**Kick-off: battery-powered tracked cargo carrier, driven by radio**

Farms, quarries and building sites want to move heavy loads over ground where a barrow bogs and a loader is too big or too dangerous to ride. We will build them an unmanned tracked cargo platform. The operator walks behind it, or steers from a safe place by pictures from front and rear.

**Work**
- Carry 500 kg with its centre 100 mm above the load face. Customers' fixtures use M8 bolts.
- Climb, descend and hold on a 20 degree slope with that load, and stay put if power fails.
- Reach 7 km/h empty and 3 km/h loaded.
- Pull a 600 kg trailer on the level. Its shackle needs an eye of at least 30 mm, and it can snatch with 3,400 N, straight back.
- Run for two hours at an average 2.5 kW. Customers' chargers are for 48 V batteries.
- Stop from a button on the vehicle and from one in the operator's hand.

**Limits**
- 200 kg empty, so that a van's tail lift takes it.
- 1,300 mm long, 850 mm wide and 700 mm high without cargo, to pass site gates and ride in the van.
- 60 mm of clearance under the hull.
- It works outdoors in mud, dust and rain.

**Business**
- 50 a year.
- Works cost of no more than €15,000 each, bought parts included.
- We are a sheet-metal and machining shop. There is no money for moulds or casting patterns, and we have two welders, so welding hours are scarce.

Please come back with a layout, the sums behind it, and an honest list of what falls short.

The designer's answer:

**What 500 kg on a hill asks**

1. *Load cases.* My parts estimate is about 221 kg empty, so I size for 720 kg, or 7,060 N. A 20 degree slope pulls back with 7,060 × sin 20° = 2,420 N. Rolling resistance at 4 per cent makes that 2,680 N. On a kerb, one wheel may carry a whole side: 3,530 N.

**Where the cargo sits**

2. *Above the hull.* A bed between the tracks would be lower, but the battery (330 mm) and the drives (363 mm) need 693 of the hull's 978 mm there. The cargo therefore rides on an open rack, 592 mm up. The battery lies low in front and balances the motors behind.

3. *Posts carry it, not skins.* Load-bearing flanks would put every dropped crate on a 1.5 mm edge. Instead, six posts a side take the load to rails on the hull, and the skins stop 2 mm short of the rack. Rack rails are S355 tube, 22 × 22 × 3. A quarter of the load in the middle of a 382 mm cross rail gives 1,226 N × 382 / 4 = 117 N m, about 100 MPa. The whole load on one cross rail would give 400, above S355's 355, so a rib 15 mm deep and 8 mm thick stands under each of the three. With it, 468 N m on 2,147 mm³ make about 220 MPa.

**Wheels that hang off thin sheet**

4. *Tubes across the floor.* The kerb load stands 75 mm outside the hull wall: 3,530 N × 75 mm = 265 N m. Hull sides of 8 mm would add some 25 kg. Three 38 × 38 × 3 tubes with tapped end blocks weigh under 6 kg and see about 60 MPa. An 8 mm S355 beam on each side locates all the axles.

5. *Turned nylon wheels.* Moulded wheels need a mould we can't pay for, so cost decides for cast PA6, turned, on steel sleeves with two sealed 6204 bearings. The 42CrMo4 stub axles are 20 mm thick. At the inner bearing's shoulder, 3,530 N × 32 mm gives 144 MPa. There are no springs.

6. *Track tension.* The idler's axle rides in a slider inside a rectangular tube, pushed by an M12 bolt: 15 mm to tighten, 40 mm to slacken. A spring would have to resist the drive's pull in reverse, when the upper run is the tight one.

**Climbing, holding and stopping**

7. *Drive.* The sprocket has ten teeth at 75 mm pitch, a radius of 119 mm, so the slope takes 2,680 × 0.119 / 2 = 160 N m a side. A 5.12 N m motor through 30:1 at 94 per cent gives 144 N m continuously, 197 for ten minutes and 361 at peak. The gearbox is rated at 200, with 400 peak. A 20:1 box would be faster, but its ten-minute torque is only 132 N m.

8. *Motors lengthwise.* Placed across the hull, two motors with brakes take 418 of its 448 mm and leave no room for gearboxes. Right-angle gearboxes solve that.

9. *Sprocket bearings.* Weight and peak pull together are 4,650 N, overhung. The outer bearing sees 4,650 × 78 / 36 = 10 kN before track tension; a roller bearing with 36 kN static rating goes there. A 3 mm plate inside the hull spreads the housing's load.

10. *Brakes.* Motors can't hold without power. Spring-applied brakes of 12 N m give 12 × 30 = 360 N m a side; the slope needs 144. Dropped at speed they could slow the vehicle at 6,030 N / 720 kg = 8.4 m/s², and the laden vehicle tips forward from about 5.8. So both stop buttons first ramp the motors down, and the brakes set after 0.5 s.

**Power, air and water**

11. *Battery.* 48 V × 105 Ah = 5.04 kWh; the brief needs 5.0.

12. *Cooling and drainage.* Two fans in a bulkhead blow along the motors. Air leaves through a foam mat under a hood that opens downward. One-way valves drain the floor.

13. *Leads.* Main leads are 25 mm², those to the controllers 16 mm², through grommets. From shelf and rack, the leads of brakes, fans and stop circuit end in five M12 plugs, none of which fits another's socket.

**How fifty a year are made**

- Hull: S235 in the model, aluminium for release; laser-cut and folded, with sawn tube; welded, then powder coated. Front, floor and rear wall are one folded strip, which saves our two welders the seams between them. The threads for road axles and rack bolts are tapped after welding.
- Rack: sawn square tube with straight or mitred cuts, and laser-cut ribs, welded apart from the hull.
- Beams: laser-cut, with axle seats drilled in one jig. Tension tubes are slotted after welding, which would distort a finished slot.
- Axles, shafts and hubs: 42CrMo4, turned; axles and shafts are ground on their seats.
- Sliders: milled C45. Sleeves, spacers and caps: turned.
- Sprockets: milled from PA6 plate.
- Bearing housings: turned aluminium, both seats in one chucking.
- Guards, deck, shelf and hood: laser-cut aluminium, folded where needed.
- Flank panels: routed HDPE. Pads and gaskets: laser-cut.
- Bought: tracks, motors, gearboxes, brakes, bearings, seals, battery, controllers, safety relay, radio stop, cameras, fans, plugs and tow eye.

**Assembly and service**

1. Weld and coat hull, rack and beams.
2. Bolt on beams and axles; fit bearing housings from inside, then the geared motors.
3. Fit sprockets and wheels, hook the tracks over slackened idlers, tension them, fit guards.
4. Fit fans, power plate and rear controls; strap in the battery.
5. Fit the cable plate and the wired shelf.
6. Lower the rack on to two pins, fit eight bolts, plug in; add panels, deck and camera.

The guard plate comes off with five screws to reach the tension lock nut. Four screws free the hatch over the switchgear; the roof still to come must be lifted off first.

**Check against the brief**

- 500 kg: met in the rack rails when spread over several. A ribbed cross rail can take it all, at about 220 MPa. Front and rear rail do without ribs: with the load centred as the load chart has it, neither takes more than 57 per cent, about 230 MPa. The outriggers must not take it at one row alone: resting there on both side rails, it bends them with up to 2,453 N × 163 mm = 400 N m, about 340 MPa, which leaves next to nothing for a bump. So they need a deeper section, and the skins cut-outs where the outriggers cross them; both are still to be worked out.
- M8 fixtures: met, twelve holes.
- 20 degrees, loaded: if the sprockets prove strong enough (see the weak spots), met on firm ground for ten minutes at a time, 160 against 197 N m, but not down a long slope with a full battery. With the cargo centred 345 mm behind the front road wheels, the joint centre lies 327 mm behind them and 555 mm up, so it tips nose down at 30 degrees; nose up, over the sprockets, it tips at about 31.
- Holding without power: met, 360 against 144 N m.
- Speed: met empty, 180 rpm × 0.75 m = 8.1 km/h; met loaded on the level, limited to 3.5 km/h.
- Trailer: met. 1,320 kg rolls at about 520 N; the drives give 2,400. The 35 mm eye is rated at 700 kg, and the steel tow bar sees about 135 MPa in a snatch; an aluminium one must be thicker.
- Two hours: missed in service. The battery has no reserve: 5.04 kWh / 2.5 kW gives 2.02 hours new, warm and run flat, and age or cold takes more than that 1 per cent. It must be larger; its capacity, room and weight have to be worked out, then the run tested.
- 48 V charging: not shown. The battery is 48 V and its keyed socket takes 60 V and 30 A, but you must tell us whether customers' chargers suit lithium iron phosphate, and which plug they have.
- Both stops: to be tested.
- Pictures: a tilting camera on the nose and a fixed one on the rear wall give them; the radio's range is to be tested.
- 200 kg: missed by about 21 kg on my estimate; to be weighed. Thinner steel can't yield that plus what the other changes add: the hull, about 55 kg of the estimate, must be welded from aluminium, which roughly halves it, and the beams trimmed; their strength and the new weight have to be worked out.
- Size: met, 1,145 × 728 × 630 mm with the camera tilted.
- Clearance: met, 75 mm under the drain valves.
- Mud and dust: to be tested.
- Rain: missed. The hull is open under the rack, and the circuit boards on the shelf have no housing. The opening needs a removable aluminium roof that still lets in the fans' air, and the boards a sealed housing; the cooling of computer and motors with them has to be tested.
- €15,000 and scarce welding hours: not costed, and the hours not counted; both sums are due before release. Turned wheels, bought tracks and tooling-free sheet and tube serve it.

Weak spots I accept, save the rocking and the missing brake resistor:
- From about 16 degrees nose up, the loaded vehicle rocks back on to its sprockets. Your 20 degrees include that, so the nylon sprockets' strength under up to 3,530 N each, and under the jolt, must be worked out before release.
- A load centred 200 mm above the rack is limited to 19 degrees nose down.
- Power loss sets the brakes at once, so downhill speed is limited.
- Downhill the motors charge the battery, and there is no brake resistor. With a full battery, a long descent slows and may end on the brakes. A brake resistor must take that power; its size and cooling have to be worked out.
- Taking out the battery means lifting off rack and shelf.

The model that follows doesn't yet have the deeper outriggers, the roof and housing, the brake resistor, the larger battery or the lighter hull and beams. The outriggers hold up its release because a load could fall; the others, because you asked for what they give.

design.py (build123d, millimetres) builds the pieces and their assembly, and ends with product, the parts list, where each made piece names the folder of its shop programs. Part 1 of 4:

FILE: design.py
"""Tracked cargo carrier, 200 kg, for 500 kg on its rack. X runs across (+X is its left), Y rearward, Z up from the ground."""

import functools
import math
from collections import namedtuple

from build123d import *


SIDES = (1, -1)  # left, right
UP = (Align.CENTER, Align.CENTER, Align.MIN)
DOWN = (Align.CENTER, Align.CENTER, Align.MAX)
PITCH = {3: 0.5, 4: 0.7, 5: 0.8, 6: 1, 8: 1.25, 10: 1.5, 12: 1.75, 16: 2}  # ISO metric coarse
CLEAR = {3: 3.4, 4: 4.5, 5: 5.5, 6: 6.6, 8: 9, 10: 11, 12: 13.5, 16: 17.5}  # ISO 273 medium
LEAD_IN = 0.5
Fan = namedtuple("Fan", "size t pitch bore hub strut struts blades")

# ---- Rack frame
RAIL, RAIL_WALL, RAIL_R = 22, 3, 3.5
RACK_TOP, RACK_HALF = 592, 363
RACK_Z = RACK_TOP - RAIL / 2
ROWS = (16, 209, 521, 743, 960)  # middles of the cross rows
INNER_X, OUTER_X = 191, RACK_HALF - RAIL / 2
CORNER_ANGLE = 26
CORNER_Y = ROWS[3] + RAIL / 2 + RAIL / 2 * math.tan(math.radians(CORNER_ANGLE / 2))
CORNER_LENGTH = (ROWS[4] - CORNER_Y) / math.cos(math.radians(CORNER_ANGLE))
REAR_HALF = OUTER_X - CORNER_LENGTH * math.sin(math.radians(CORNER_ANGLE))
RACK_SLEEVE_D, RACK_SLEEVE_HOLE = 12, 12.2  # crush sleeves for M8 payload bolts
FRONT_HOLE_X, REAR_HOLE_X = 167, 140
CROSS_RIB = (350, 8, 15)  # under each cross rail, between the posts: length, thickness, depth
CAP_T = 2
POST, POST_WALL, POST_R, POST_X = 20, 2, 2.5, 189
POST_YS = (ROWS[0], ROWS[1], 353, 517, 690)
FOOT_Z, FOOT_Y = 371, (-10, 850)  # underside and ends of the foot rails
FOOT_TOP = FOOT_Z + POST
FRAME_BOLT_X, FRAME_BOLT_YS = 166, (90, 360, 650, 795)  # inboard of the rails, open from above
EAR_L, EAR_W, EAR_T, RACK_LUG_T = 25, 40, 8, 10  # ears on the foot rails, tapped lugs on the waist rails
RACK_PIN_Y, RACK_PIN_H, RACK_PIN_HOLE = 440, 9, 10.5  # one locating pin a side; one jig sets the pins and drills their holes, both after welding
LOAD_Y, LOAD_H = 490, 100  # the rated load's centre, and its height above the rack
KINK, KINK_UPPER, KINK_LOWER = (918, 492), 8, 40  # the rear posts: knee and leans
KEEPER, SKIN_GAP = (20, 10, 6), 2  # under the outriggers, outside the skins' top edges
STOP_AT, STOP_BRACKET_T, STOP_BRACKET_LEG = (135, 878, KINK[1]), 4, 46  # the stop button's back; tow eye, tracks and rack meet a wall before its head does
STOP_BOX, STOP_BASE_H, STOP_H, STOP_WALL, STOP_HOLES = 68, 27, 53, 2.5, (40, 54)
STOP_GUARD_D, STOP_GUARD_H = 62, 30

# ---- Hull
HULL_HALF, SIDE_T, BELLY_T = 226, 2, 3
INSIDE_HALF = HULL_HALF - SIDE_T
FRONT_Y, FRONT_TOP, CHIN_Z, CHIN_ANGLE = -66, 440, 231, 47
FLOOR_Z = 78
FLOOR_TOP = FLOOR_Z + BELLY_T
CHIN_Y = FRONT_Y + (CHIN_Z - FLOOR_Z) / math.tan(math.radians(CHIN_ANGLE))
REAR_Y, REAR_TOP = 845, 373
DRIVE_BOX_Y, DRIVE_BOX_Z, REAR_FOOT_Z = 912, 235, 285  # the bulge behind the gearboxes
LEDGE_Z = 396
LEDGE = ((FRONT_Y, FRONT_TOP), (-6, FRONT_TOP), (124, LEDGE_Z), (808, LEDGE_Z), (REAR_Y, REAR_TOP))
FLANGE = 26
SKIN_X, SKIN_T = 200.5, 1.5
CHEEK_T = 2
CHEEK = ((524, 335), (524, 406), (730, 406), (730, 448), (REAR_Y, REAR_TOP + 2), (REAR_Y, 245), (620, 335))
PEEP_HOLE = (-26, 428)
WAIST_W, WAIST_H = 50, 25
WAIST_Y = (FRONT_Y + BELLY_T, REAR_Y - BELLY_T)  # from wall to wall
WAIST_TOP = FOOT_Z
BUSH_HOLE, BUSH_PLAY = 10, 0.2  # bushes and pins welded through the tubes
TIE_W, TIE_H, TIE_WALL, TIE_YS = 40, 20, 2, (40, 431)
BOX_R = 4  # corners of the hull's tubes
AXLE_TUBE, AXLE_TUBE_WALL, AXLE_BLOCK_L = 38, 3, 30  # across the floor, between each pair of road axles
BEARER_TOP = FLOOR_TOP + AXLE_TUBE
BAR_W, BAR_T = 30, 8
DOUBLER_T, DOUBLER_END, DOUBLER_FOOT = 5, (135, 290), (10, 190)  # inside the hull, behind the beam's front bolts
DRIVE_PLATE_T, DRIVE_PLATE_FRONT = 3, (755, 230)  # inside the hull, under the bearing housing's flange
BULKHEAD_Y, BULKHEAD_T, LIMBER = TIE_YS[1] + TIE_W / 2, 2, 15  # between battery bay and drive bay
BULKHEAD_PORTS = [(side * 70, 326) for side in SIDES]
VENT_W, VENT_L, VENT_PITCH, VENT_XS = 8, 56, 16, (24, 184)  # the drive bay's air leaves through a filter mat, under a hood
VENT_MAT = (400, 70, 6)
HOOD_T, HOOD_HALF, HOOD_GAP, HOOD_Y = 2, 212, 2, DRIVE_BOX_Y + AXLE_TUBE
HOOD = ((REAR_Y, 318), (REAR_Y, 298), (HOOD_Y, 256), (HOOD_Y, 188))  # flange, roof and skirt
HOOD_SCREW_X, HOOD_FLANGE_Z, HOOD_POST_Z = 190, 309, 212
DRAIN_D, DRAIN_PCD, DRAIN_YS = 5, 17, (103, 270, 520, 850)  # a one-way valve in each bay of the floor
TOW_BAR = (60, 30, 3)
TOW_Z, TOW_BOSS_D, TOW_BOSS_T, TOW_SHANK_D, TOW_SHANK_L = 118, 38, 8, 25, 29

# ---- Nose, flanks, deck
NOSE_LEAN, NOSE_FOOT = 22, (-61, 440.5)
NOSE_HALF, NOSE_H, NOSE_T, NOSE_R = 202, 159, 3, 16
NOSE_SCREWS = [(side * x, s) for side in SIDES for x, s in ((191, 24), (191, 135), (98, 145))]
NOSE_FRAME_T, NOSE_FRAME_H, NOSE_FRAME_RIM = 8, 153, 20
FLANK_T, FLANK_EDGE, FLANK_Z = 22, 3, LEDGE_Z + 3  # clear of the rear cheek and of the skin's seam
FLANK = ((128, FLANK_Z, 5), (128, 414, 8), (282, 521, 40), (462, 521, 80), (728, 436, 15), (728, FLANK_Z, 5))
FLANK_SCREWS = ((240, 425), (296, 504), (620, 430))
DECK_T, DECK_HALF, DECK_TAIL = 2, 176, (135, 935)
LUG_L, DECK_LUG_YS, LUG_SCREW_X = 28, (470, 590), 158  # lugs on the waist rails carry cable plate and deck
DECK_STEP_Y = DECK_LUG_YS[1] + BAR_W / 2 + 4
DECK_SCREW_X, DECK_SCREW_Y, CLINCH_HOLE = 160, REAR_Y + 17, 8.7
PLUG_Y, GROMMET_X = 545, -85  # the row of sockets and the grommet in the cable plate
PLUG_XS = {"Brake": -30, "Fan": 0, "Feed": 30, "Return": 90, "Button": 120}
M12_HOLE, M12_FACE, M12_TAIL, M12_REACH, M12_PLUG_L = 16.2, 4, 15, 8.5, 55  # M12 circular connectors, IEC 61076-2
ANTENNA, ANTENNA_D, ANTENNA_H = (470, 462), 54, 14  # one outside each steel skin, under the plastic flank panel
ANTENNA_POCKET, FLANK_DROP = (ANTENNA_D + 6, ANTENNA_H + 1), 10  # the panel goes on high and drops behind the cheek
PANEL_Z, ISOLATOR_X, SOCKET_X, REAR_CAMERA_X = 338, -112, 60, -10  # controls on the rear wall
STOP_ANTENNA = (130, 348)

# ---- Track and wheels
TRACK_X, TRACK_W, BELT_T, LUG_H = 301, 120, 17, 8
LINKS, LINK_PITCH, TEETH = 32, 75, 10
LUG = ((0, 60), (17, 60), (-2, 17), (-26, 17), (-26, 27), (-15, 27))  # along and across the belt
LUG_SHIFT = 28
BAR_H, BAR_L, HORN_H, HORN_IN, HORN_OUT, POCKET_DEEP = 9, 44, 18, 13, 18, 9  # drive bars and guide horns
ROAD_D, IDLER_D, WHEEL_W = 150, 166, 92
ROAD_YS, ROAD_Z = (145, 390, 635), LUG_H + BELT_T + ROAD_D / 2
IDLER, ROLLER, SPROCKET = (2, 263), (552, 293), (837, 154)
CORD = 3  # the pitch line's depth in the belt
SEAT_R = TEETH * LINK_PITCH / (2 * math.pi) - CORD  # the belt's inner face on the sprocket
ROAD_X, IDLER_X = 252, 259  # inboard faces; the top roller stands in line with the idler
GROOVE_W, GROOVE_DEEP = 42, 21
WHEEL_LIP, WHEEL_EYE, WHEEL_EDGE = 4, 30, 2
SLEEVE_D, SLEEVE_START, SLEEVE_END, SLEEVE_SHOULDER, SLEEVE_EYE = 55, 6, WHEEL_W - WHEEL_LIP, 8, 40
SLEEVE_CLIP = (58, 2.15, 2)  # DIN 472, in the nylon: groove, its width, ring
SLEEVE_PRESS, AXLE_PRESS = 0.1, 0.06  # knurled steel in nylon; ground steel in a bored seat
SEAT_N7, SEAT_G6, SEAT_F7 = 0.02, 0.01, 0.03  # under the nominal diameter
WHEEL_BEARING = (20, 47, 14)  # 6204-2RS
WHEEL_CLIP = (49.5, 1.85, 1.75)  # DIN 472: groove, its width, ring
WHEEL_SEAT, AXLE_SEAT = WHEEL_BEARING[1] - SEAT_N7, WHEEL_BEARING[0] - SEAT_G6  # the turning ring is the tight one
BEARING_ZS = (17, SLEEVE_END - SLEEVE_SHOULDER - WHEEL_BEARING[2])
BEARING_END = BEARING_ZS[1] + WHEEL_BEARING[2]
SPACER_L = BEARING_ZS[1] - BEARING_ZS[0] - WHEEL_BEARING[2]
SEAL_W, LAND_D, LAND_TIP, LAND_LEAD = 7, 28, 26, 2  # a lip seal at each end of a wheel; its land tapers to the bearing's inner ring
EYE_SEAT = SLEEVE_EYE - SEAT_N7
CONE_D, CONE_TOP_D, CONE_H, CONE_RIM, CONE_GAP = 35, 22, 4, 0.6, 2
CONE_L = WHEEL_W + CONE_GAP + CONE_H - BEARING_END
AXLE_TIP_L, CAP_BORE, CAP_BORE_L = 3.5, 20.04, 4  # the axle's tip centres the cone washer or roller cap, on which the outer seal runs
AXLE_FLANGE, AXLE_FLANGE_L, AXLE_FLATS = 40, 12, 36
AXLE_SPIGOT, AXLE_SPIGOT_L, AXLE_STUD, AXLE_STUD_L, AXLE_THREAD_L = 19.96, 8, 16, 34, 22
AXLE_FILLET = 0.8  # at the bearing's shoulder, inside the ring's corner

# ---- Track beam and tensioner
BEAM_T = 8
BEAM_X, BEAM_AXLE_HOLE = HULL_HALF + BEAM_T, 20
GUIDE_H, GUIDE_W, GUIDE_WALL, GUIDE_R = 60, 30, 4, 8  # cold-formed tube to EN 10219 with its seam scarfed, as rolled
GUIDE_FRONT, FORK_PLAY = -56, 0.8
GUIDE_X = HULL_HALF + GUIDE_W / 2
SLIDER_L, SLIDER_NOSE, SLIDER_PLAY = 120, 26, 1  # the play is measured in each batch of tube
SLIDER_EDGE, SLIDER_R = 5, 6  # the chamfers clear the tube's corners, up to the standard's largest radius
SLIDER_H, SLIDER_W = GUIDE_H - 2 * GUIDE_WALL - SLIDER_PLAY, GUIDE_W - 2 * GUIDE_WALL - SLIDER_PLAY
SLIDER_X = GUIDE_X - SLIDER_W / 2
SLIDER_END = IDLER[0] - SLIDER_NOSE + SLIDER_L
TIGHTEN, SLACKEN = 15, 40
GUIDE_END, END_PLATE_T, ADJUSTER_L = SLIDER_END + SLACKEN, 12, 80
SLIDER_HOLE, AXLE_HEAD, AXLE_HEAD_T, HEAD_PLAY, GUIDE_SLOT_PLAY = 30, 35, 2.5, 0.5, 2
BEAM_BOLTS = ((-28, 308), (110, 308), (-10, 217))
BEAM = ((-48, 323, 8), (595, 323, 30), (908, 204, 40), (908, 80, 40), (75, 80, 20), (-48, 212, 8))
BEAM_WINDOWS = tuple([(*p, 8) for p in window] for window in (  # a rib stays above each road axle, to take its moment
    ((25, 203), (110, 203), (106, 140), (84, 136)),
    ((180, 203), (228, 203), (228, 160), (345, 160), (335, 106), (200, 106), (184, 135)),
    ((275, 300), (368, 300), (352, 182), (275, 182)),
    ((412, 300), (520, 300), (520, 216), (486, 216), (486, 160), (592, 160), (578, 106), (446, 106), (432, 135)),
    ((540, 262), (608, 262), (596, 182), (540, 182)),
    ((715, 240), (772, 220), (768, 106), (692, 106), (680, 160), (715, 160)),
))
GUARD_POSTS, GUARD_POST_D = ((250, 190), (512, 190), (690, 190)), 20

# ---- Track guard
GUARD_X, GUARD_T = 355, 3
CARRIER_T, CARRIER_W, CARRIER_SINK, CARRIER_KNEE_Y = 8, 32, 13.5, 220
GUARD_SCREWS = ((142, 288), (196, 146), (543, 136), (750, 136))
SCALLOP_R, SCALLOP_SHIFT = 53, -6
GUARD_TOP = ((45, 308), (108, 311, 10), (122, 305, 10), (440, 315, 6), (448, 322, 6), (570, 326, 60), (657, 288, 3), (661, 279, 3), (754, 241, 6), (769, 242, 6), (836, 209))
GUARD_BOTTOM = ((836, 104), (640, 97), (620, 111), (138, 115), (45, 224))
GUARD_BITES = ((IDLER[0] - 2, 254, 73), (838, 156, 57))  # round the idler and the sprocket's hub
CHEVRON_ROWS = (((170, 212), 10, 25, 4), ((533, 202), 8, 26.2, -9))  # first point, count, pitch, slope
CHEVRON_RISE, CHEVRON_RUN, CHEVRON_W = 17, 9, 3

# ---- Sprocket and final drive
SPROCKET_T, ROOT_R, TIP_R, TOOTH_ROOT, TOOTH_TIP = 22, SEAT_R - BAR_H, 124, 30, 17
SPOKES, SPOKE_W, WINDOW_R, WINDOW_CORNER = 6, 20, (48, 93), 9
SPROCKET_X = TRACK_X - SPROCKET_T / 2
HUB_D, HUB_FLANGE, HUB_FLANGE_T, HUB_L, HUB_PCD = 48, 96, 8, 48, 72
LIMITER_D = 14  # steel tubes in the nylon take the bolts' preload
HUB_PLAY, PILOT_PLAY = 0.06, 0.04  # off the male diameters
TAPER, TAPER_D, DRAW_UP = 1 / 10, 32, 1  # the hub goes on cold; its screw's 35 kN make the taper grip with 365 N m, and the key backs it up
HUB_X = SPROCKET_X - HUB_FLANGE_T
LAND_END = HUB_X - DRAW_UP
SHAFT_D, SEAL_D, SHAFT_THREAD_L = 30, 40, 24
DRIVE_BEARING, DRIVE_BEARING_XS = (30, 62, 16), (215, 251)  # a 6206 locates the shaft, an NU 206 next to the sprocket takes the track's pull
SPACER_X, DRIVE_SPACER_L = DRIVE_BEARING_XS[0] + DRIVE_BEARING[2], DRIVE_BEARING_XS[1] - DRIVE_BEARING_XS[0] - DRIVE_BEARING[2]
DRIVE_CLIP = (65, 2.15, 2)  # DIN 472: groove, its width, ring
SHAFT_CLIP = (28.6, 1.6, 1.5)  # DIN 471: groove, its width, ring
COLLAR_X = DRIVE_BEARING_XS[1] + DRIVE_BEARING[2]
HOUSING_X, HOUSING_END, HOUSING_D, HOUSING_FLANGE, HOUSING_EYE = 212, 280.5, 76, 136, 54
PILOT_D, PILOT_L, GASKET_T, HOUSING_BOLT, HOUSING_KEEP_R = 70, 2, 0.5, 40, 60
DRIVE_TILT = 10  # the motors point forward and up, which lifts them over the rear axle tube and the brakes off the floor
KEY_W, KEY_H, KEY_SEAT, KEY_WAY = 8, 7, 4, 3.3  # DIN 6885 for a 30 shaft
END_WASHER_D, END_WASHER_T = 42, 10
GEARBOX_W, GEARBOX_H, OUTPUT_L, GEARBOX_REACH = 112, 110, 107, 99  # the hollow output slides on the shaft, and is not clamped
MOTOR_X = HOUSING_X - GEARBOX_W / 2
SHAFT_XS = (MOTOR_X - OUTPUT_L / 2 - 0.5, HUB_X + HUB_L - DRAW_UP)
KEYS = ((MOTOR_X, 100), (HUB_X + HUB_L / 2, 40))  # middle and length
MOTOR_D, MOTOR_L, MOTOR_FLANGE_T, MOTOR_BOLT, MOTOR_PILOT, MOTOR_SHAFT = 106, 156, 12, 46, 95, 19
BRAKE_D, BRAKE_L, BRAKE_PCD = 103, 52.8, 90
BRAKE_DISC, BRAKE_MIDDLE, BRAKE_PLATE, BRAKE_GAP, BRAKE_SLEEVE, BRAKE_HUB, BRAKE_HUB_L = 7, 3, 6, 0.2, 9, 30, 26
BRAKE_PACK = 2 * BRAKE_DISC + BRAKE_MIDDLE  # two discs with a steel plate between them
BRAKE_TORQUE = 12  # 360 N m a side: twice what 720 kg ask on 25 degrees (178), and under the gearbox's peak
LEVER_PIVOT, LEVER_L, LEVER_THROW = 38, 235, 8  # the brakes' hand releases stand up through the cable plate
LEVER_Y = SPROCKET[0] - (GEARBOX_REACH + MOTOR_L + LEVER_PIVOT) * math.cos(math.radians(DRIVE_TILT))
RATIO, MOTOR_RATED, MOTOR_PEAK, MOTOR_TOP_RPM, GEAR_YIELD = 30, 5.12, 12.8, 5400, 0.94  # 44 V of back-EMF at top speed: no field weakening

# ---- Battery and power bay
BATTERY, BATTERY_Y = (280, 330, 245), 240
HANDLE, HANDLE_PITCH, STRAP_YS = (140, 18, 42), 190, (190, 290)
TRAY_T, TRAY_LIP, PAD_T = 2, 25, 3
BATTERY_Z = BEARER_TOP + TRAY_T + PAD_T
STRAP_W, STRAP_T, STRAP_SCREW_X, STRAP_FOOT_X = 30, 3, 158, 170
FOAM_T, FOAM_FITTED = 6, 4
STRAP_LEG_X, STRAP_H = BATTERY[0] / 2 + 2, BATTERY_Z + BATTERY[2] + FOAM_FITTED - BEARER_TOP  # inside
POWER_PLATE, POWER_PLATE_Y = (180, 378, 8), 649
PLATE_POST_D, PLATE_POST_THREAD_L = 16, 12
PLATE_POST_X, PLATE_POST_YS = 81, (470, 690)  # ahead of where the gearboxes slide off their shafts
POWER_Z = BEARER_TOP + POWER_PLATE[2]
CONTROLLER, CONTROLLER_AT, CONTROLLER_HOLES = (86, 160, 55), (46, 560), (70, 146)
CONTACTOR_AT, CONTACTOR_HOLES = (46, 692), 68  # the switchgear lies under the deck hatch
FUSE_AT, FUSE_HOLES = (-48, 692), 84
SAFETY_RELAY, SAFETY_AT, SAFETY_HOLES = (100, 46, 45), (0, 782), 116
RECEIVER, RECEIVER_AT = (100, 28, 45), (0, 822)  # of the operator's radio stop
BAY_FAN, BAY_FAN_Z = Fan(size=120, t=38, pitch=105, bore=115.6, hub=54, strut=4.5, struts=4, blades=5), 205  # one blows along each motor

# ---- Electronics shelf
SHELF_T, SHELF_TOP, SHELF_HALF, SHELF_Y = 2, 495, 150, (22, 449)
SHELF_LIP_Y, SHELF_LIP_TOP, SHELF_LIP_END = 461, 521, 502
MOUNT_X, MOUNT_D, MOUNT_H, SHELF_FOOT_X, SHELF_FOOT_L = 164, 15, 15, 174, 36
SHELF_FOOT_Z = WAIST_TOP + MOUNT_H
COMPUTER, COMPUTER_Y, COMPUTER_HOLES = (184, 92, 25), 119, (160, 70)
SINK_BASE, SINK_H, FIN_T, FIN_PITCH, SINK_HOLES = 5, 26, 1.5, 5.5, (154, 66)
FAN, FAN_X = Fan(size=60, t=15, pitch=50, bore=57, hub=29, strut=2.4, struts=3, blades=7), 32
FAN_PLATE, FAN_PLATE_TOP, FAN_PLATE_SCREW_X = (160, 106, 3), 573, 70
ARCH_T, ARCH_LEG, ARCH_HALF = 6, 16, 112
ARCH_H = FAN_PLATE_TOP - FAN_PLATE[2] - SHELF_TOP
ARCH_YS = [COMPUTER_Y + way * (FAN_PLATE[1] - ARCH_T) / 2 for way in (-1, 1)]
STANDOFF_L, STANDOFF_HOLE, BOARD_T, BOARD_HOLE, BOARD_RIM = 10, 4.2, 1.6, 3.2, 5
BOARD_Z = SHELF_TOP - SHELF_T + STANDOFF_L
CONTROL_BOARD, CONTROL_AT = (76, 70), (-44, 336)
POWER_BOARD, POWER_AT = (184, 70), (2, 415)
CONTROL_PLUGS = {"link": (0, 28), "battery": (-19, -28), "drives": (-3, -28), "computer": (13, -28)}  # middles, on the board
POWER_PLUGS = {"row": (-53, 30), "inlet": (-74, -20), "link": (-46, -28), "computer": (30, -27), "switch": (70, 26), "loop out": (39, 10), "loop in": (53, 29), "return": (80, -14)}
POLES, POLE_PITCH, POLE_H, PLUG_H = 16, 3.5, 3, 7
CONVERTER, CONVERTER_AT = (54, 122, 45), (-120, 396)
RADIO, RADIO_AT = (75, 55, 16), (46, 305)
SWITCH, SWITCH_AT = (80, 44, 14), (62, 240)
OUTLET, OUTLET_Y, OUTLET_PLUG = (16, 64, 9), 600, (12, 36, 8)  # payload outlet under the right inner rail

# ---- Camera gimbal
GIMBAL_Y, GIMBAL_Z = -70, 566
HEAD_R, HEAD_BOTTOM, HEAD_CHIN, HEAD_TOP = 34, -35, 15, 33  # the round chin swings 2 clear of the yoke's back
CAP_RS, CAP_BAND, CAP_TOP = (36.5, 32), 4, 54
FACE_W, FACE_Z, FACE_FRONT = 44, (-29, 26), 35
LENSES = ((0, 13, 23), (-10.5, -14, 15), (10.5, -14, 15))  # across, up, diameter
BOSS_R, BOSS_X, ARM_R, ARM_X, ARM_T = 24, 44, 22, 45, 8
BASE, BASE_S = (112, 76, 4), 119
BASE_SCREWS, GLAND_S = ((-34, 138), (34, 138)), 130
PAN, TILT_UP, TILT_DOWN = 20, 25, 60

NOSE = Plane((0, *NOSE_FOOT), (1, 0, 0), (0, -math.cos(math.radians(NOSE_LEAN)), math.sin(math.radians(NOSE_LEAN))))  # the nose plate's back


# ======== Sketch and feature helpers


def polar(r, degrees):
    return r * math.cos(math.radians(degrees)), r * math.sin(math.radians(degrees))


def tan(degrees):
    return math.tan(math.radians(degrees))


def grid(middle, across, along):
    """Four points round a middle."""
    return [(middle[0] + i * across / 2, middle[1] + j * along / 2) for i in (-1, 1) for j in (-1, 1)]


def outline(points):
    """A polygon; a third number rounds that corner."""
    turning = sum(a[0] * b[1] - b[0] * a[1] for a, b in zip(points, [*points[1:], points[0]]))
    with BuildSketch() as shape:
        Polygon(*[p[:2] for p in (points if turning > 0 else points[::-1])], align=None)
        for x, y, r in (p for p in points if len(p) == 3 and p[2]):
            fillet(shape.vertices().sort_by_distance((x, y, 0))[0], r)
    return shape.sketch


def beside(points, distance):
    """The line that runs at a distance to the left of a line through points."""
    ways = [(Vector(*b) - Vector(*a)).normalized() for a, b in zip(points, points[1:])]
    lefts = [Vector(-w.Y, w.X) for w in (ways[0], *ways, ways[-1])]
    return [tuple(Vector(*p) + (m + n) * (distance / (1 + m.dot(n))))[:2] for p, m, n in zip(points, lefts, lefts[1:])]


def folded(points, t):
    """Section of a sheet that lies left of the line through points, bent at an inside radius of one thickness."""
    other = beside(points, t)
    turns = [0, *(math.copysign(1, (b[0] - a[0]) * (c[1] - b[1]) - (b[1] - a[1]) * (c[0] - b[0])) for a, b, c in zip(points, points[1:], points[2:])), 0]
    radius = lambda turn: turn and (2 * t if turn > 0 else t)
    return outline([(*p, radius(k)) for p, k in zip(points, turns)] + [(*p, radius(-k)) for p, k in zip(other, turns)][::-1])


def spun(points):
    """Half section (r, z), stood up to be revolved about Z."""
    return Plane.XZ * outline(points)


def drill_point(d):
    return d / 2 * tan(20)


def tapped(d, depth):
    """A blind tapped hole from z = 0 downward: thread, three pitches of core hole, the drill's point."""
    core, deep = d - PITCH[d], depth + 3 * PITCH[d]
    with BuildPart() as hole:
        revolve(spun([(0, 0), (d / 2, 0), (d / 2, -depth), (core / 2, -depth), (core / 2, -deep), (0, -deep - drill_point(core))]), Axis.Z)
    return hole.part


def rims(part, d, z):
    """The round edges of a diameter at a height."""
    return part.edges().filter_by(GeomType.CIRCLE).filter_by(lambda e: abs(e.radius - d / 2) < 0.01 and abs(e.arc_center.Z - z) < 0.01)


def tube(w, h, wall, r, start, end, mitres=(0, 0)):
    """Box section along X, w along Y; a mitre moves its cut by its tangent times y."""
    with BuildPart() as bar:
        with BuildSketch(Plane.YZ.offset(start - w)):
            RectangleRounded(w, h, r)
            RectangleRounded(w - 2 * wall, h - 2 * wall, r - wall, mode=Mode.SUBTRACT)
        extrude(amount=end - start + 2 * w)
        extrude(outline([(x + way * w * tan(m), way * w) for x, m, ways in zip((start, end), mitres, ((1, -1), (-1, 1))) for way in ways]), h, both=True, mode=Mode.INTERSECT)
    return bar.part


def mirrored(part, about):
    with BuildPart() as other:
        add(part)
        mirror(about=about, mode=Mode.REPLACE)
    return other.part


# ======== Rack frame: square tube, MIG welded, black

SIDE_RAIL_START = ROWS[0] + RAIL / 2
UPPER_POST_L = (RACK_TOP - RAIL - KINK[1]) / math.cos(math.radians(KINK_UPPER))
LOWER_POST_L = (KINK[1] - FOOT_TOP) / math.cos(math.radians(KINK_LOWER))
KINK_FOOT = (KINK[0] - (KINK[1] - FOOT_TOP) * tan(KINK_LOWER), FOOT_TOP)
KINK_HEAD = (KINK[0] + (RACK_TOP - RAIL - KINK[1]) * tan(KINK_UPPER), RACK_TOP - RAIL)
OUTLET_SCREW_YS = [OUTLET_Y + way * (OUTLET[1] / 2 - 6) for way in (-1, 1)]
PAYLOAD_HOLES = [(side * x, y) for side in SIDES for x, y in ((FRONT_HOLE_X, ROWS[0]), *((OUTER_X, y) for y in ROWS[:4]), (REAR_HOLE_X, ROWS[4]))]


def rail(start, end, mitres=(0, 0), holes=()):
    with BuildPart() as bar:
        add(tube(RAIL, RAIL, RAIL_WALL, RAIL_R, start, end, mitres))
        for x in holes:
            with Locations((x, 0, 0)):
                Hole(RACK_SLEEVE_HOLE / 2)
    return bar.part


def make_front_rail():
    return rail(CAP_T - RACK_HALF, RACK_HALF - CAP_T, holes=[side * x for side in SIDES for x in (OUTER_X, FRONT_HOLE_X)])


def make_side_rail():
    return rail(SIDE_RAIL_START, CORNER_Y, (0, -CORNER_ANGLE / 2), ROWS[1:4])


def make_corner_rail():
    return rail(0, CORNER_LENGTH, (CORNER_ANGLE / 2, (CORNER_ANGLE - 90) / 2))


def make_rear_rail():
    return rail(-REAR_HALF, REAR_HALF, ((CORNER_ANGLE - 90) / 2, (90 - CORNER_ANGLE) / 2), (-REAR_HOLE_X, REAR_HOLE_X))


def make_inner_rail():
    with BuildPart() as bar:
        add(rail(SIDE_RAIL_START, ROWS[4] - RAIL / 2))
        with Locations(*[(y, 0, -RAIL / 2) for y in OUTLET_SCREW_YS]):  # tapped M4 for the payload outlet
            Cylinder(4 / 2, 2 * RAIL_WALL + 1, mode=Mode.SUBTRACT)
    return bar.part


def make_cross_rail():
    return rail(RAIL / 2 - INNER_X, INNER_X - RAIL / 2)


def make_cross_rib():
    """Stands on edge under a cross rail, which can then take the whole load alone."""
    with BuildPart() as rib:
        Box(*CROSS_RIB, align=DOWN)
    return rib.part


def make_outrigger():
    return rail(INNER_X + RAIL / 2, OUTER_X - RAIL / 2)


def tube_cap(size, r):
    with BuildPart() as cap:
        with BuildSketch():
            RectangleRounded(size, size, r)
        extrude(amount=CAP_T)
    return cap.part


def make_rail_cap():
    return tube_cap(RAIL, RAIL_R)


def make_foot_cap():
    return tube_cap(POST, POST_R)


def make_rack_sleeve():
    with BuildPart() as sleeve:
        Cylinder(RACK_SLEEVE_D / 2, RAIL)
        Hole(CLEAR[8] / 2)
    return sleeve.part


def make_skin_keeper():
    with BuildPart() as keeper:
        with BuildSketch():
            RectangleRounded(*KEEPER[:2], 1)
        extrude(amount=KEEPER[2])
    return keeper.part


def make_post():
    return tube(POST, POST, POST_WALL, POST_R, 0, RACK_TOP - RAIL - FOOT_TOP)


def make_upper_rear_post():
    return tube(POST, POST, POST_WALL, POST_R, 0, UPPER_POST_L, ((KINK_LOWER - KINK_UPPER) / 2, -KINK_UPPER))


def make_lower_rear_post():
    return tube(POST, POST, POST_WALL, POST_R, 0, LOWER_POST_L, (-KINK_LOWER, (KINK_UPPER - KINK_LOWER) / 2))


def make_foot_rail():
    with BuildPart() as bar:
        add(tube(POST, POST, POST_WALL, POST_R, *FOOT_Y))
        with Locations((RACK_PIN_Y, 0, -POST / 2)):
            Cylinder(RACK_PIN_HOLE / 2, 2 * POST_WALL + 1, mode=Mode.SUBTRACT)
    return bar.part


def tab(root, length, width, t, hole_x, hole):
    """Flat bar that stands inboard from a rail; x is the distance from the vehicle's middle."""
    with BuildPart() as bar:
        with Locations((root - length / 2, 0, 0)):
            Box(length, width, t)
        with Locations((hole_x, 0, 0)):
            Hole(hole / 2)
    return bar.part


def make_rack_ear():
    """Bolted down on a lug of the hull."""
    return tab(POST_X - POST / 2, EAR_L, EAR_W, EAR_T, FRAME_BOLT_X, CLEAR[8])


STOP_SCREWS = grid((0, 0), *STOP_HOLES)


def make_stop_bracket():
    """Its leg is welded across the knee of the left rear post."""
    half, leg = STOP_BOX / 2, POST_X - POST / 2 - STOP_BRACKET_T - STOP_AT[0]
    with BuildPart() as bracket:
        extrude(Plane.XZ * folded([(-half, 0), (leg, 0), (leg, -STOP_BRACKET_LEG)], STOP_BRACKET_T), half, both=True)
        fillet(bracket.edges().filter_by(Axis.Z).group_by(Axis.X)[0], 5)
        with Locations(*STOP_SCREWS):  # tapped M4
            Hole(4 / 2)
    return bracket.part


# ======== Hull: folded sheet and tube, MIG welded, olive

HULL_BOTTOM = ((FRONT_Y, CHIN_Z), (CHIN_Y, FLOOR_Z), (DRIVE_BOX_Y, FLOOR_Z), (DRIVE_BOX_Y, DRIVE_BOX_Z), (REAR_Y, REAR_FOOT_Z))
AXLES = [*((y, ROAD_Z) for y in ROAD_YS), ROLLER]
HOUSING_HOLES = [polar(math.sqrt(2) * HOUSING_BOLT, a - DRIVE_TILT) for a in (45, 135, 225, 315)]  # about the sprocket, in side view
KEEP_HOLES = [polar(HOUSING_KEEP_R, a - DRIVE_TILT) for a in (90, 270)]  # two screws hold the housing while the gearbox is off
HOUSING_BOLTS, KEEP_SCREWS = ([(SPROCKET[0] + y, SPROCKET[1] + z) for y, z in holes] for holes in (HOUSING_HOLES, KEEP_HOLES))
DECK_UNDER = LEDGE_Z - DECK_T
LEDGE_EDGE = SKIN_X + 0.5
REAR_DECK_SCREWS = [(side * DECK_SCREW_X, DECK_SCREW_Y) for side in SIDES]
GROMMET_HOLE, ANTENNA_HOLE = 40, 16.5
HOOD_NUTS, HOOD_POSTS = ([(side * HOOD_SCREW_X, z) for side in SIDES] for z in (HOOD_FLANGE_Z, HOOD_POST_Z))
PANEL_HOLES = {(ISOLATOR_X, PANEL_Z): 25, (SOCKET_X, PANEL_Z): 24, (REAR_CAMERA_X, PANEL_Z): 20.5, STOP_ANTENNA: ANTENNA_HOLE, **dict.fromkeys(HOOD_NUTS, CLINCH_HOLE)}
VENT_FACE = Plane((0, (DRIVE_BOX_Y + REAR_Y) / 2, (DRIVE_BOX_Z + REAR_FOOT_Z) / 2), (1, 0, 0), (0, REAR_FOOT_Z - DRIVE_BOX_Z, DRIVE_BOX_Y - REAR_Y))


def make_belly_plate():
    """Front, chin, floor and rear wall in one strip, between the hull sides."""
    with BuildPart() as belly:
        line = [(FRONT_Y + FLANGE, FRONT_TOP), (FRONT_Y, FRONT_TOP), *HULL_BOTTOM, (REAR_Y, DECK_UNDER - BELLY_T), (REAR_Y + FLANGE + 2, DECK_UNDER - BELLY_T)]
        extrude(Plane.YZ * folded(line, BELLY_T), INSIDE_HALF, both=True)
        for side in SIDES:
            root = FRONT_Y + 2 * BELLY_T
            mitre = outline([(side * (INSIDE_HALF - 2), root), (side * HULL_HALF, root), (side * HULL_HALF, root + FLANGE), (side * (INSIDE_HALF - 2 - FLANGE), root + FLANGE)])
            extrude(Plane.XY.offset(FRONT_TOP) * mitre, BELLY_T, both=True, mode=Mode.SUBTRACT)
            with Locations((side * (DECK_HALF + HULL_HALF) / 2, REAR_Y, REAR_TOP - 3)):  # shoulders under the ledges and foot rails
                Box(HULL_HALF - DECK_HALF, 4 * FLANGE, 2 * FLANGE, align=UP, mode=Mode.SUBTRACT)
        with BuildSketch(Plane.XZ.offset(-REAR_Y)):  # isolator, charge socket, camera, antenna, the hood's nuts
            for place, d in PANEL_HOLES.items():
                with Locations(place):
                    Circle(d / 2)
        extrude(amount=BELLY_T, mode=Mode.SUBTRACT)
        with BuildSketch(VENT_FACE):
            with Locations(*[(side * x, 0) for side in SIDES for x in range(VENT_XS[0], VENT_XS[1] + 1, VENT_PITCH)]):
                SlotOverall(VENT_L, VENT_W, rotation=90)
        extrude(amount=BELLY_T + 1, both=True, mode=Mode.SUBTRACT)
        with Locations(*[(*p, DECK_UNDER) for p in REAR_DECK_SCREWS]):
            Hole(CLINCH_HOLE / 2, BELLY_T)
        with Locations(*[(0, y, FLOOR_TOP) for y in DRAIN_YS]):  # a valve's stem, and four holes under its skirt
            Hole(DRAIN_D / 2, BELLY_T)
            with PolarLocations(DRAIN_PCD / 2, 4, 45):
                Hole(DRAIN_D / 2, BELLY_T)
    return belly.part


@functools.cache
def make_left_hull_side():
    root = beside(LEDGE, -2 * SIDE_T)  # where the ledge's bends start
    root[0], root[-1] = (FRONT_Y, root[0][1]), (REAR_Y, root[-1][1] - (REAR_Y - root[-1][0]) * (LEDGE_Z - REAR_TOP) / (REAR_Y - LEDGE[3][0]))
    section = folded([(0, -SIDE_T), (0, 2 * SIDE_T), (LEDGE_EDGE - HULL_HALF, 2 * SIDE_T)], SIDE_T)
    with BuildPart() as wall:
        with BuildSketch(Plane.YZ.offset(INSIDE_HALF)):
            add(outline([*root[::-1], *[(*p, 2 * BELLY_T) for p in HULL_BOTTOM[:-1]], (*HULL_BOTTOM[-1], BELLY_T)]))
            for places, d in ((AXLES, BEAM_AXLE_HOLE + 1), ([SPROCKET], HOUSING_D + 1), ([*HOUSING_BOLTS, *BEAM_BOLTS], CLEAR[10]), (KEEP_SCREWS, CLEAR[6]), (GUARD_POSTS, CLEAR[8]), ([PEEP_HOLE], 4)):
                with Locations(*places):
                    Circle(d / 2, mode=Mode.SUBTRACT)
        extrude(amount=SIDE_T)
        for a, b, (early, late) in zip(root, root[1:], ((2 * BELLY_T, 0.5), (0.5, 0), (11, 3), (3, 4))):  # four ledges, with reliefs between them
            way = Vector(0, b[0] - a[0], b[1] - a[1])
            start = Vector(HULL_HALF, *a) + way.normalized() * early
            extrude(Plane(start, (1, 0, 0), -way) * section, way.length - early - late, dir=way)
        corner = FRONT_Y + 2 * BELLY_T
        mitre = outline([(INSIDE_HALF - 2, corner), (INSIDE_HALF - 2, corner + 0.5), (INSIDE_HALF - 2 - FLANGE, corner + 0.5 + FLANGE), (INSIDE_HALF - 2 - FLANGE, corner)])
        extrude(Plane.XY.offset(FRONT_TOP) * mitre, SIDE_T, both=True, mode=Mode.SUBTRACT)
    return wall.part


def make_right_hull_side():
    return mirrored(make_left_hull_side(), Plane.YZ)


def make_upper_skin():
    top = RACK_TOP - RAIL - SKIN_GAP  # clear of the rack, whose load goes down the posts
    nose = lambda z: (NOSE_FOOT[0] + (z - NOSE_FOOT[1]) * tan(NOSE_LEAN), z)
    behind = lambda point, lean: (point[0] + POST / 2 / math.cos(math.radians(lean)), point[1])
    knee = beside([KINK_FOOT, KINK, KINK_HEAD], -POST / 2)[1]
    with BuildPart() as skin:
        with BuildSketch():
            add(outline([nose(FRONT_TOP), *LEDGE[1:], behind(KINK_FOOT, KINK_LOWER), (*knee, 60), (behind(KINK_HEAD, KINK_UPPER)[0], top), nose(top)]))
            with Locations(*FLANK_SCREWS):
                Circle(CLEAR[6] / 2, mode=Mode.SUBTRACT)
            with Locations(ANTENNA):
                Circle(ANTENNA_HOLE / 2, mode=Mode.SUBTRACT)
        extrude(amount=SKIN_T)
    return skin.part


def make_rear_cheek():
    """Doubler over the drive bay."""
    with BuildPart() as cheek:
        extrude(outline([(*p, 2) for p in CHEEK]), CHEEK_T)
    return cheek.part


def make_nose_frame():
    """Carries the nose plate's threads."""
    foot = (FRONT_TOP - NOSE_FOOT[1]) / math.cos(math.radians(NOSE_LEAN)) + NOSE_FRAME_T * tan(NOSE_LEAN)
    inner, lintel = SKIN_X - NOSE_FRAME_RIM, NOSE_FRAME_H - 18
    with BuildPart() as frame:
        with BuildSketch():
            add(outline([(-SKIN_X, foot), (SKIN_X, foot), (SKIN_X, NOSE_FRAME_H, NOSE_R - 4), (-SKIN_X, NOSE_FRAME_H, NOSE_R - 4)]))
            add(outline([(-inner, 14, 8), (inner, 14, 8), (inner, lintel - 8, 8), (inner - 30, lintel, 8), (60, lintel, 4), (60, NOSE_FRAME_H - 7, 4), (-60, NOSE_FRAME_H - 7, 4), (-60, lintel, 4), (30 - inner, lintel, 8), (-inner, lintel - 8, 8)]), mode=Mode.SUBTRACT)
        extrude(amount=-NOSE_FRAME_T)
        with Locations(*NOSE_SCREWS):  # tapped M8
            Hole(8 / 2)
    return frame.part


def make_waist_rail():
    """The rack frame stands on it."""
    with BuildPart() as bar:
        add(tube(WAIST_W, WAIST_H, TIE_WALL, BOX_R, *WAIST_Y))
        with Locations((RACK_PIN_Y, INSIDE_HALF - WAIST_W / 2 - POST_X, 0)):
            Hole(BUSH_HOLE / 2)
    return bar.part


RACK_PIN_TIP = 2


def make_rack_pin():
    """Set in the welded hull: the jig holds it while it is welded under the waist rail. It stands up into the foot rail.."""
    with BuildPart() as pin:
        with Locations((0, 0, -WAIST_H)):
            Cylinder((BUSH_HOLE - BUSH_PLAY) / 2, WAIST_H + RACK_PIN_H, align=UP)
        chamfer(rims(pin, BUSH_HOLE - BUSH_PLAY, RACK_PIN_H), RACK_PIN_TIP)
    return pin.part


def make_tie_bush():
    """Tapped M4 through, and welded flush into both walls of the tube.."""
    with BuildPart() as plug:
        Cylinder((BUSH_HOLE - BUSH_PLAY) / 2, TIE_H, align=DOWN)
        chamfer(plug.edges().filter_by(GeomType.CIRCLE), LEAD_IN)
        Hole(4 / 2)
    return plug.part


def make_cross_tie():
    """Ties the waist rails and carries the shelf."""
    with BuildPart() as bar:
        add(tube(TIE_W, TIE_H, TIE_WALL, BOX_R, WAIST_W - INSIDE_HALF, INSIDE_HALF - WAIST_W))
        with GridLocations(2 * MOUNT_X, 0, 2, 1):
            Hole(BUSH_HOLE / 2)
    return bar.part


def make_axle_tube():
    """Takes the overhung road wheels' moment from one side to the other, so that neither beam nor hull side is bent.."""
    return tube(AXLE_TUBE, AXLE_TUBE, AXLE_TUBE_WALL, BOX_R, AXLE_BLOCK_L - INSIDE_HALF, INSIDE_HALF - AXLE_BLOCK_L)


def make_axle_block():
    """End of an axle tube."""
    with BuildPart() as block:
        Box(AXLE_TUBE, AXLE_TUBE, AXLE_BLOCK_L, align=UP)
        Hole(AXLE_STUD / 2)
    return block.part


def make_doubler():
    """Spreads the idler's moment from the beam's bolts to front wall, chin and waist rail.."""
    front, knee, chin = beside([(FRONT_Y, WAIST_TOP - WAIST_H), *HULL_BOTTOM[:2]], BELLY_T)
    toe = (chin[0] - (DOUBLER_FOOT[1] - chin[1]) / tan(CHIN_ANGLE), DOUBLER_FOOT[1])
    with BuildPart() as plate:
        with BuildSketch():
            add(outline([front, (*knee, 2 * BELLY_T), toe, (*DOUBLER_FOOT, 20), (*DOUBLER_END, 20), (DOUBLER_END[0], front[1])]))
            with Locations(*BEAM_BOLTS):
                Circle(CLEAR[10] / 2, mode=Mode.SUBTRACT)
        extrude(amount=DOUBLER_T)
    return plate.part


def make_drive_plate():
    """Spreads the sprocket's moment from the bearing housing to floor and rear wall."""
    corners = beside([*HULL_BOTTOM[1:], (REAR_Y, REAR_TOP)], BELLY_T)[1:-1]
    with BuildPart() as plate:
        with BuildSketch():
            add(outline([(DRIVE_PLATE_FRONT[0], FLOOR_TOP), *[(*p, 2 * BELLY_T) for p in corners], (*DRIVE_PLATE_FRONT, 20)]))
            for places, d in (([SPROCKET], HOUSING_D + 1), (HOUSING_BOLTS, CLEAR[10]), (KEEP_SCREWS, CLEAR[6])):
                with Locations(*places):
                    Circle(d / 2, mode=Mode.SUBTRACT)
        extrude(amount=DRIVE_PLATE_T)
    return plate.part


BAY_FAN_SCREWS = [p for side in SIDES for p in grid((side * MOTOR_X, BAY_FAN_Z), BAY_FAN.pitch, BAY_FAN.pitch)]
GRILLE_PITCH, GRILLE_SLOTS = 11, 10


def make_bulkhead():
    """Carries the drive bay's fans."""
    under, inner, top = WAIST_TOP - WAIST_H, INSIDE_HALF - WAIST_W, WAIST_TOP - TIE_H / 2
    half = [(INSIDE_HALF - LIMBER, FLOOR_TOP), (INSIDE_HALF, FLOOR_TOP + LIMBER), (INSIDE_HALF, under), (inner, under), (inner, top)]
    with BuildSketch() as grille:
        for k in range(GRILLE_SLOTS):
            x = (k - (GRILLE_SLOTS - 1) / 2) * GRILLE_PITCH
            with Locations((x, 0)):
                SlotCenterToCenter(2 * math.sqrt(((BAY_FAN.bore - VENT_W) / 2) ** 2 - x**2), VENT_W, rotation=90)
    with BuildPart() as wall:
        with BuildSketch():
            add(outline([*half, *[(-x, z) for x, z in half[::-1]]]))
            with Locations(*[(side * MOTOR_X, BAY_FAN_Z) for side in SIDES]):
                add(grille.sketch, mode=Mode.SUBTRACT)
            for places, d in ((BAY_FAN_SCREWS, CLEAR[4]), (BULKHEAD_PORTS, GROMMET_HOLE)):
                with Locations(*places):
                    Circle(d / 2, mode=Mode.SUBTRACT)
        extrude(amount=BULKHEAD_T)
    return wall.part


BEARER_Y = (ROAD_YS[0] + ROAD_YS[1]) / 2

def make_battery_bearer():
    """Lies lengthwise between the first two axle tubes, and anchors the battery's straps.."""
    with BuildPart() as bar:
        Box(ROAD_YS[1] - ROAD_YS[0] - AXLE_TUBE, BAR_W, BAR_T)
        with Locations(*[(y - BEARER_Y, 0, 0) for y in STRAP_YS]):  # tapped M6
            Hole(6 / 2)
    return bar.part


def make_plate_post():
    """Four hold the power plate level with the rear axle tube, above any water on the floor."""
    with BuildPart() as post:
        Cylinder(PLATE_POST_D / 2, AXLE_TUBE, align=DOWN)
        add(tapped(6, PLATE_POST_THREAD_L), mode=Mode.SUBTRACT)
    return post.part


def make_deck_lug():
    return tab(INSIDE_HALF - WAIST_W, LUG_L, BAR_W, BAR_T, LUG_SCREW_X, 6)  # tapped M6


def make_rack_lug():
    return tab(INSIDE_HALF - WAIST_W, LUG_L, BAR_W, RACK_LUG_T, FRAME_BOLT_X, 8)  # tapped M8 after welding


def make_tow_bar():
    """Across the rear wall, from hull side to hull side."""
    with BuildPart() as bar:
        add(tube(*TOW_BAR, BOX_R, -HULL_HALF, HULL_HALF))
        Hole(TOW_SHANK_D / 2)
    return bar.part


def make_tow_boss():
    with BuildPart() as boss:
        Cylinder(TOW_BOSS_D / 2, TOW_BOSS_T, align=UP)
        Cylinder(TOW_SHANK_D / 2 - 0.2, TOW_SHANK_L, align=DOWN)
        chamfer(rims(boss, TOW_BOSS_D, TOW_BOSS_T) + rims(boss, TOW_SHANK_D - 0.4, -TOW_SHANK_L), LEAD_IN)
        Hole(16 / 2)  # tapped M16
    return boss.part


def make_battery_tray():
    half = BATTERY[1] / 2 + 1 + TRAY_T
    with BuildPart() as tray:
        extrude(Plane.YZ * folded([(-half, TRAY_LIP), (-half, 0), (half, 0), (half, TRAY_LIP)], TRAY_T), BATTERY[0] / 2 - 2, both=True)
    return tray.part


# ======== Covers

GLAND_HOLE = 26


def make_nose_plate():
    with BuildPart() as plate:
        with BuildSketch():
            add(outline([(-NOSE_HALF, 0, 4), (NOSE_HALF, 0, 4), (NOSE_HALF, NOSE_H, NOSE_R), (-NOSE_HALF, NOSE_H, NOSE_R)]))
            for places, d in ((NOSE_SCREWS, CLEAR[8]), (BASE_SCREWS, CLEAR[4]), ([(0, GLAND_S)], GLAND_HOLE)):
                with Locations(*places):
                    Circle(d / 2, mode=Mode.SUBTRACT)
        extrude(amount=NOSE_T)
    return plate.part


def make_gimbal_base():
    with BuildPart() as plate:
        with BuildSketch():
            RectangleRounded(*BASE[:2], 7)
            for places, d in ((BASE_SCREWS, CLEAR[4]), ([(0, GLAND_S)], 16)):  # the gland's thread is M16 x 1.5
                with Locations(*[(x, s - BASE_S) for x, s in places]):
                    Circle(d / 2, mode=Mode.SUBTRACT)
        extrude(amount=BASE[2])
    return plate.part


FLANK_PILOT, FLANK_PILOT_DEEP = 3.8, 19


@functools.cache
def make_left_flank_panel():
    """Rubbing panel of solid HDPE, screwed from inside the hull."""
    with BuildPart() as panel:
        extrude(outline(FLANK), FLANK_T)
        fillet(panel.edges().group_by(Axis.Z)[-1], FLANK_EDGE)
        with Locations(*FLANK_SCREWS):
            Cylinder(FLANK_PILOT / 2, FLANK_PILOT_DEEP, align=UP, mode=Mode.SUBTRACT)
        with BuildSketch():  # the antenna's pocket
            with Locations((ANTENNA[0], ANTENNA[1] - FLANK_DROP / 2)):
                SlotCenterToCenter(FLANK_DROP, ANTENNA_POCKET[0], rotation=90)
        extrude(amount=ANTENNA_POCKET[1], mode=Mode.SUBTRACT)
    return panel.part


def make_right_flank_panel():
    return mirrored(make_left_flank_panel(), Plane.XY)


CABLE_PLATE_TOP = WAIST_TOP + DECK_T
LUG_SCREWS = [(side * LUG_SCREW_X, y) for y in DECK_LUG_YS for side in SIDES]
DECK_SCREWS = [*((*p, CABLE_PLATE_TOP + DECK_T) for p in LUG_SCREWS[2:]), *((*p, LEDGE_Z) for p in REAR_DECK_SCREWS)]
LEVER_SLOT = (46, 20, -11)  # length, width, its middle from the lever at rest


def make_cable_plate():
    """Carries the sockets at which shelf and rack are unplugged."""
    with BuildPart() as plate:
        with BuildSketch():
            with Locations((0, sum(DECK_LUG_YS) / 2)):
                RectangleRounded(2 * (INSIDE_HALF - WAIST_W), DECK_LUG_YS[1] - DECK_LUG_YS[0] + BAR_W, 5)
            for places, d in ((LUG_SCREWS, CLEAR[6]), ([(GROMMET_X, PLUG_Y)], GROMMET_HOLE), ([(x, PLUG_Y) for x in PLUG_XS.values()], M12_HOLE)):
                with Locations(*places):
                    Circle(d / 2, mode=Mode.SUBTRACT)
            with Locations(*[(side * MOTOR_X, LEVER_Y + LEVER_SLOT[2]) for side in SIDES]):
                SlotOverall(*LEVER_SLOT[:2], rotation=90, mode=Mode.SUBTRACT)
        extrude(amount=DECK_T)
    return plate.part


def make_rear_deck():
    """Hatch of the drive bay: four screws, then it slides out rearward under the rack."""
    front = DECK_LUG_YS[1] - BAR_W / 2
    half = [(DECK_HALF, front, 5), (DECK_HALF, REAR_Y + FLANGE, 10), (*DECK_TAIL, 10)]
    with BuildPart() as deck:
        extrude(Plane.YZ * folded([(front, CABLE_PLATE_TOP), (DECK_STEP_Y, CABLE_PLATE_TOP), (DECK_STEP_Y, DECK_UNDER), (DECK_TAIL[1], DECK_UNDER)], DECK_T), DECK_HALF, both=True)
        extrude(outline([*half, *[(-x, y, r) for x, y, r in half[::-1]]]), RACK_TOP, mode=Mode.INTERSECT)
        with Locations(*DECK_SCREWS):
            Hole(CLEAR[6] / 2)
    return deck.part


def make_vent_hood():
    """Roofs the vents and closes them in at both ends, so that they open only downward.."""
    flat, (ridge, eave) = HOOD_HALF - 2 * HOOD_T, (Vector(0, *p) for p in beside(HOOD[1:3], -HOOD_T))
    relief = (eave - ridge).normalized() * 2 * HOOD_T
    high, low, hem = ridge + relief, eave - relief, HOOD[-1][1]  # the wings' bends run from high to low
    with BuildPart() as hood:
        with BuildSketch(Plane(low + Vector(flat, 0, 0), (1, 0, 0), high - low)):
            Circle(2 * HOOD_T)
            Circle(HOOD_T, mode=Mode.SUBTRACT)
            Rectangle(2 * HOOD_T, 2 * HOOD_T, align=Align.MIN, mode=Mode.INTERSECT)
        extrude(amount=(high - low).length)
        with BuildSketch(Plane.YZ.offset(HOOD_HALF - HOOD_T)):
            add(outline([(high.Y, high.Z), (low.Y, low.Z), (low.Y, hem), *beside([(DRIVE_BOX_Y, hem), *HULL_BOTTOM[-2:]], -HOOD_GAP)]))
        extrude(amount=HOOD_T)
        mirror(about=Plane.YZ)
        extrude(Plane.YZ * folded(HOOD, HOOD_T), flat, both=True)
        with BuildSketch(Plane.XZ):
            with Locations(*HOOD_NUTS, *HOOD_POSTS):
                Circle(CLEAR[6] / 2)
        extrude(amount=-HOOD_Y - HOOD_T, mode=Mode.SUBTRACT)
    return hood.part


def make_vent_mat():
    """Washable open-cell filter foam, stuck on by its rim.."""
    with BuildPart() as mat:
        with BuildSketch():
            RectangleRounded(*VENT_MAT[:2], 5)
        extrude(amount=VENT_MAT[2])
    return mat.part


def make_guard_plate():
    with BuildSketch() as chevron:
        for way in (-1, 1):
            SlotCenterPoint((CHEVRON_RUN / 2, way * CHEVRON_RISE / 2), (0, 0), CHEVRON_W)
    with BuildPart() as plate:
        extrude(outline([*GUARD_TOP, *GUARD_BOTTOM]), GUARD_T)
        for y, z, r in (*GUARD_BITES, *((y + SCALLOP_SHIFT, ROAD_Z - 1, SCALLOP_R) for y in ROAD_YS)):
            with Locations((y, z)):
                Hole(r)
            fillet([e for e in plate.edges().filter_by(Axis.Z) if abs(math.hypot(e.center().X - y, e.center().Y - z) - r) < 0.01 and e.center().Y != z], 3)
        with BuildSketch():
            for first, count, pitch, slope in CHEVRON_ROWS:
                with Locations(*[Location(Vector(*first) + Vector(*polar(k * pitch, slope)), (0, 0, slope / 2)) for k in range(count)]):
                    add(chevron.sketch)
            with Locations(*GUARD_SCREWS, ROLLER):
                Circle(CLEAR[8] / 2)
        extrude(amount=GUARD_T, mode=Mode.SUBTRACT)
    return plate.part


@functools.cache
def make_left_guard_carrier():
    """Reaches round the wheels from the posts to the guard's screws."""
    knee = (CARRIER_KNEE_Y, GUARD_SCREWS[0][1])
    arms = [(GUARD_POSTS[0], GUARD_POSTS[2]), (GUARD_POSTS[0], knee), *zip((knee, *GUARD_POSTS), GUARD_SCREWS)]
    with BuildPart() as carrier:
        with BuildSketch():
            for a, b in arms:
                SlotCenterPoint((Vector(*a) + Vector(*b)) / 2, b, CARRIER_W)
            with Locations(*GUARD_POSTS):
                Circle(CARRIER_W / 2 + 2)
        extrude(amount=CARRIER_T)
        with Locations(*[(*p, CARRIER_T) for p in GUARD_SCREWS]):  # tapped M8
            Hole(8 / 2)
        with Locations(*[(*p, CARRIER_T) for p in GUARD_POSTS]):
            CounterSinkHole(CLEAR[6] / 2, CARRIER_SINK / 2, counter_sink_angle=90)
    return carrier.part


def make_right_guard_carrier():
    return mirrored(make_left_guard_carrier(), Plane.XY)


GUARD_POST_L, GUARD_POST_THREADS = GUARD_X - CARRIER_T - BEAM_X, ((8, 18), (6, 16))


def make_guard_post():
    with BuildPart() as post:
        Cylinder(GUARD_POST_D / 2, GUARD_POST_L, align=UP)
        chamfer(post.edges().filter_by(GeomType.CIRCLE), LEAD_IN)
        for place, thread in zip((Rot(180, 0, 0), Pos(0, 0, GUARD_POST_L)), GUARD_POST_THREADS):
            add(place * tapped(*thread), mode=Mode.SUBTRACT)
    return post.part


# ======== Running gear

BELT_WHEELS = ((*SPROCKET, SEAT_R), (ROAD_YS[2], ROAD_Z, ROAD_D / 2), (ROAD_YS[0], ROAD_Z, ROAD_D / 2), (*IDLER, IDLER_D / 2), (*ROLLER, ROAD_D / 2))


def belt_line(out):
    """The belt's loop at a depth from its inner face, clockwise from the back of the sprocket."""
    on = lambda wheel, angle: Vector(*wheel[:2]) + Vector(*polar(wheel[2] + out, angle))
    wheels, leaves = [*BELT_WHEELS, BELT_WHEELS[0]], []
    for a, b in zip(wheels, wheels[1:]):
        leaves.append(math.degrees(math.atan2(b[1] - a[1], b[0] - a[0]) + math.acos((a[2] - b[2]) / math.dist(a[:2], b[:2]))))
    with BuildLine() as loop:
        for k, (wheel, start, end) in enumerate(zip(wheels, [0, *leaves], [*leaves, 0])):
            ThreePointArc(on(wheel, start), on(wheel, start - (start - end) % 360 / 2), on(wheel, end))
            if k < len(leaves):
                Line(on(wheel, end), on(wheels[k + 1], end))
    return loop.wire()


def along_belt(shift):
    """One place for each link: x along the belt, y out of it, z across."""
    loop = belt_line(CORD)
    start = loop.param_at_point((SPROCKET[0] + SEAT_R + CORD, SPROCKET[1], 0))
    way = 1 if loop.tangent_at(start).Y < 0 else -1
    steps = [(start + way * (k * LINK_PITCH + shift) / (LINKS * LINK_PITCH)) % 1 for k in range(-LINKS // 2, LINKS // 2)]
    return [Plane(loop.position_at(u), loop.tangent_at(u) * way, (0, 0, 1)).location * Pos(0, -CORD) for u in steps]


def make_track():
    """Endless rubber track, 120 x 75 x 32, with steel drive bars and aramid cord."""
    with BuildPart() as lugs:
        for side in SIDES:
            extrude(Plane.XZ * outline([(u, side * w) for u, w in LUG]), BELT_T + LUG_H, dir=(0, 1, 0))
        with Locations((0, BELT_T - 7, 0)):
            Box(LINK_PITCH, BELT_T, TRACK_W, align=(Align.CENTER, Align.MAX, Align.CENTER), mode=Mode.SUBTRACT)
    with BuildPart() as bar:  # a drive bar between two guide horns
        extrude(outline([(-BAR_L / 2 - 1, 5), (BAR_L / 2 + 1, 5), (BAR_L / 2 - 5, -BAR_H), (8, -HORN_H), (-8, -HORN_H), (5 - BAR_L / 2, -BAR_H)]), HORN_OUT, both=True)
        with Locations((0, -BAR_H, 0)):
            Box(LINK_PITCH, HORN_H, 2 * HORN_IN, align=(Align.CENTER, Align.MAX, Align.CENTER), mode=Mode.SUBTRACT)
    with BuildPart() as pocket:  # for a tooth's tip
        extrude(outline([(-16, -3), (16, -3), (12, POCKET_DEEP), (-12, POCKET_DEEP)]), HORN_IN, both=True)
    with BuildPart() as track:
        with BuildSketch():
            make_face(belt_line(BELT_T).edges())
            make_face(belt_line(0).edges(), mode=Mode.SUBTRACT)
        extrude(amount=TRACK_W / 2, both=True)
        for feature, shift, mode in ((lugs, LUG_SHIFT, Mode.ADD), (bar, LINK_PITCH / 2, Mode.ADD), (pocket, 0, Mode.SUBTRACT)):
            with Locations(*along_belt(shift)):
                add(feature.part, mode=mode)
    return track.part
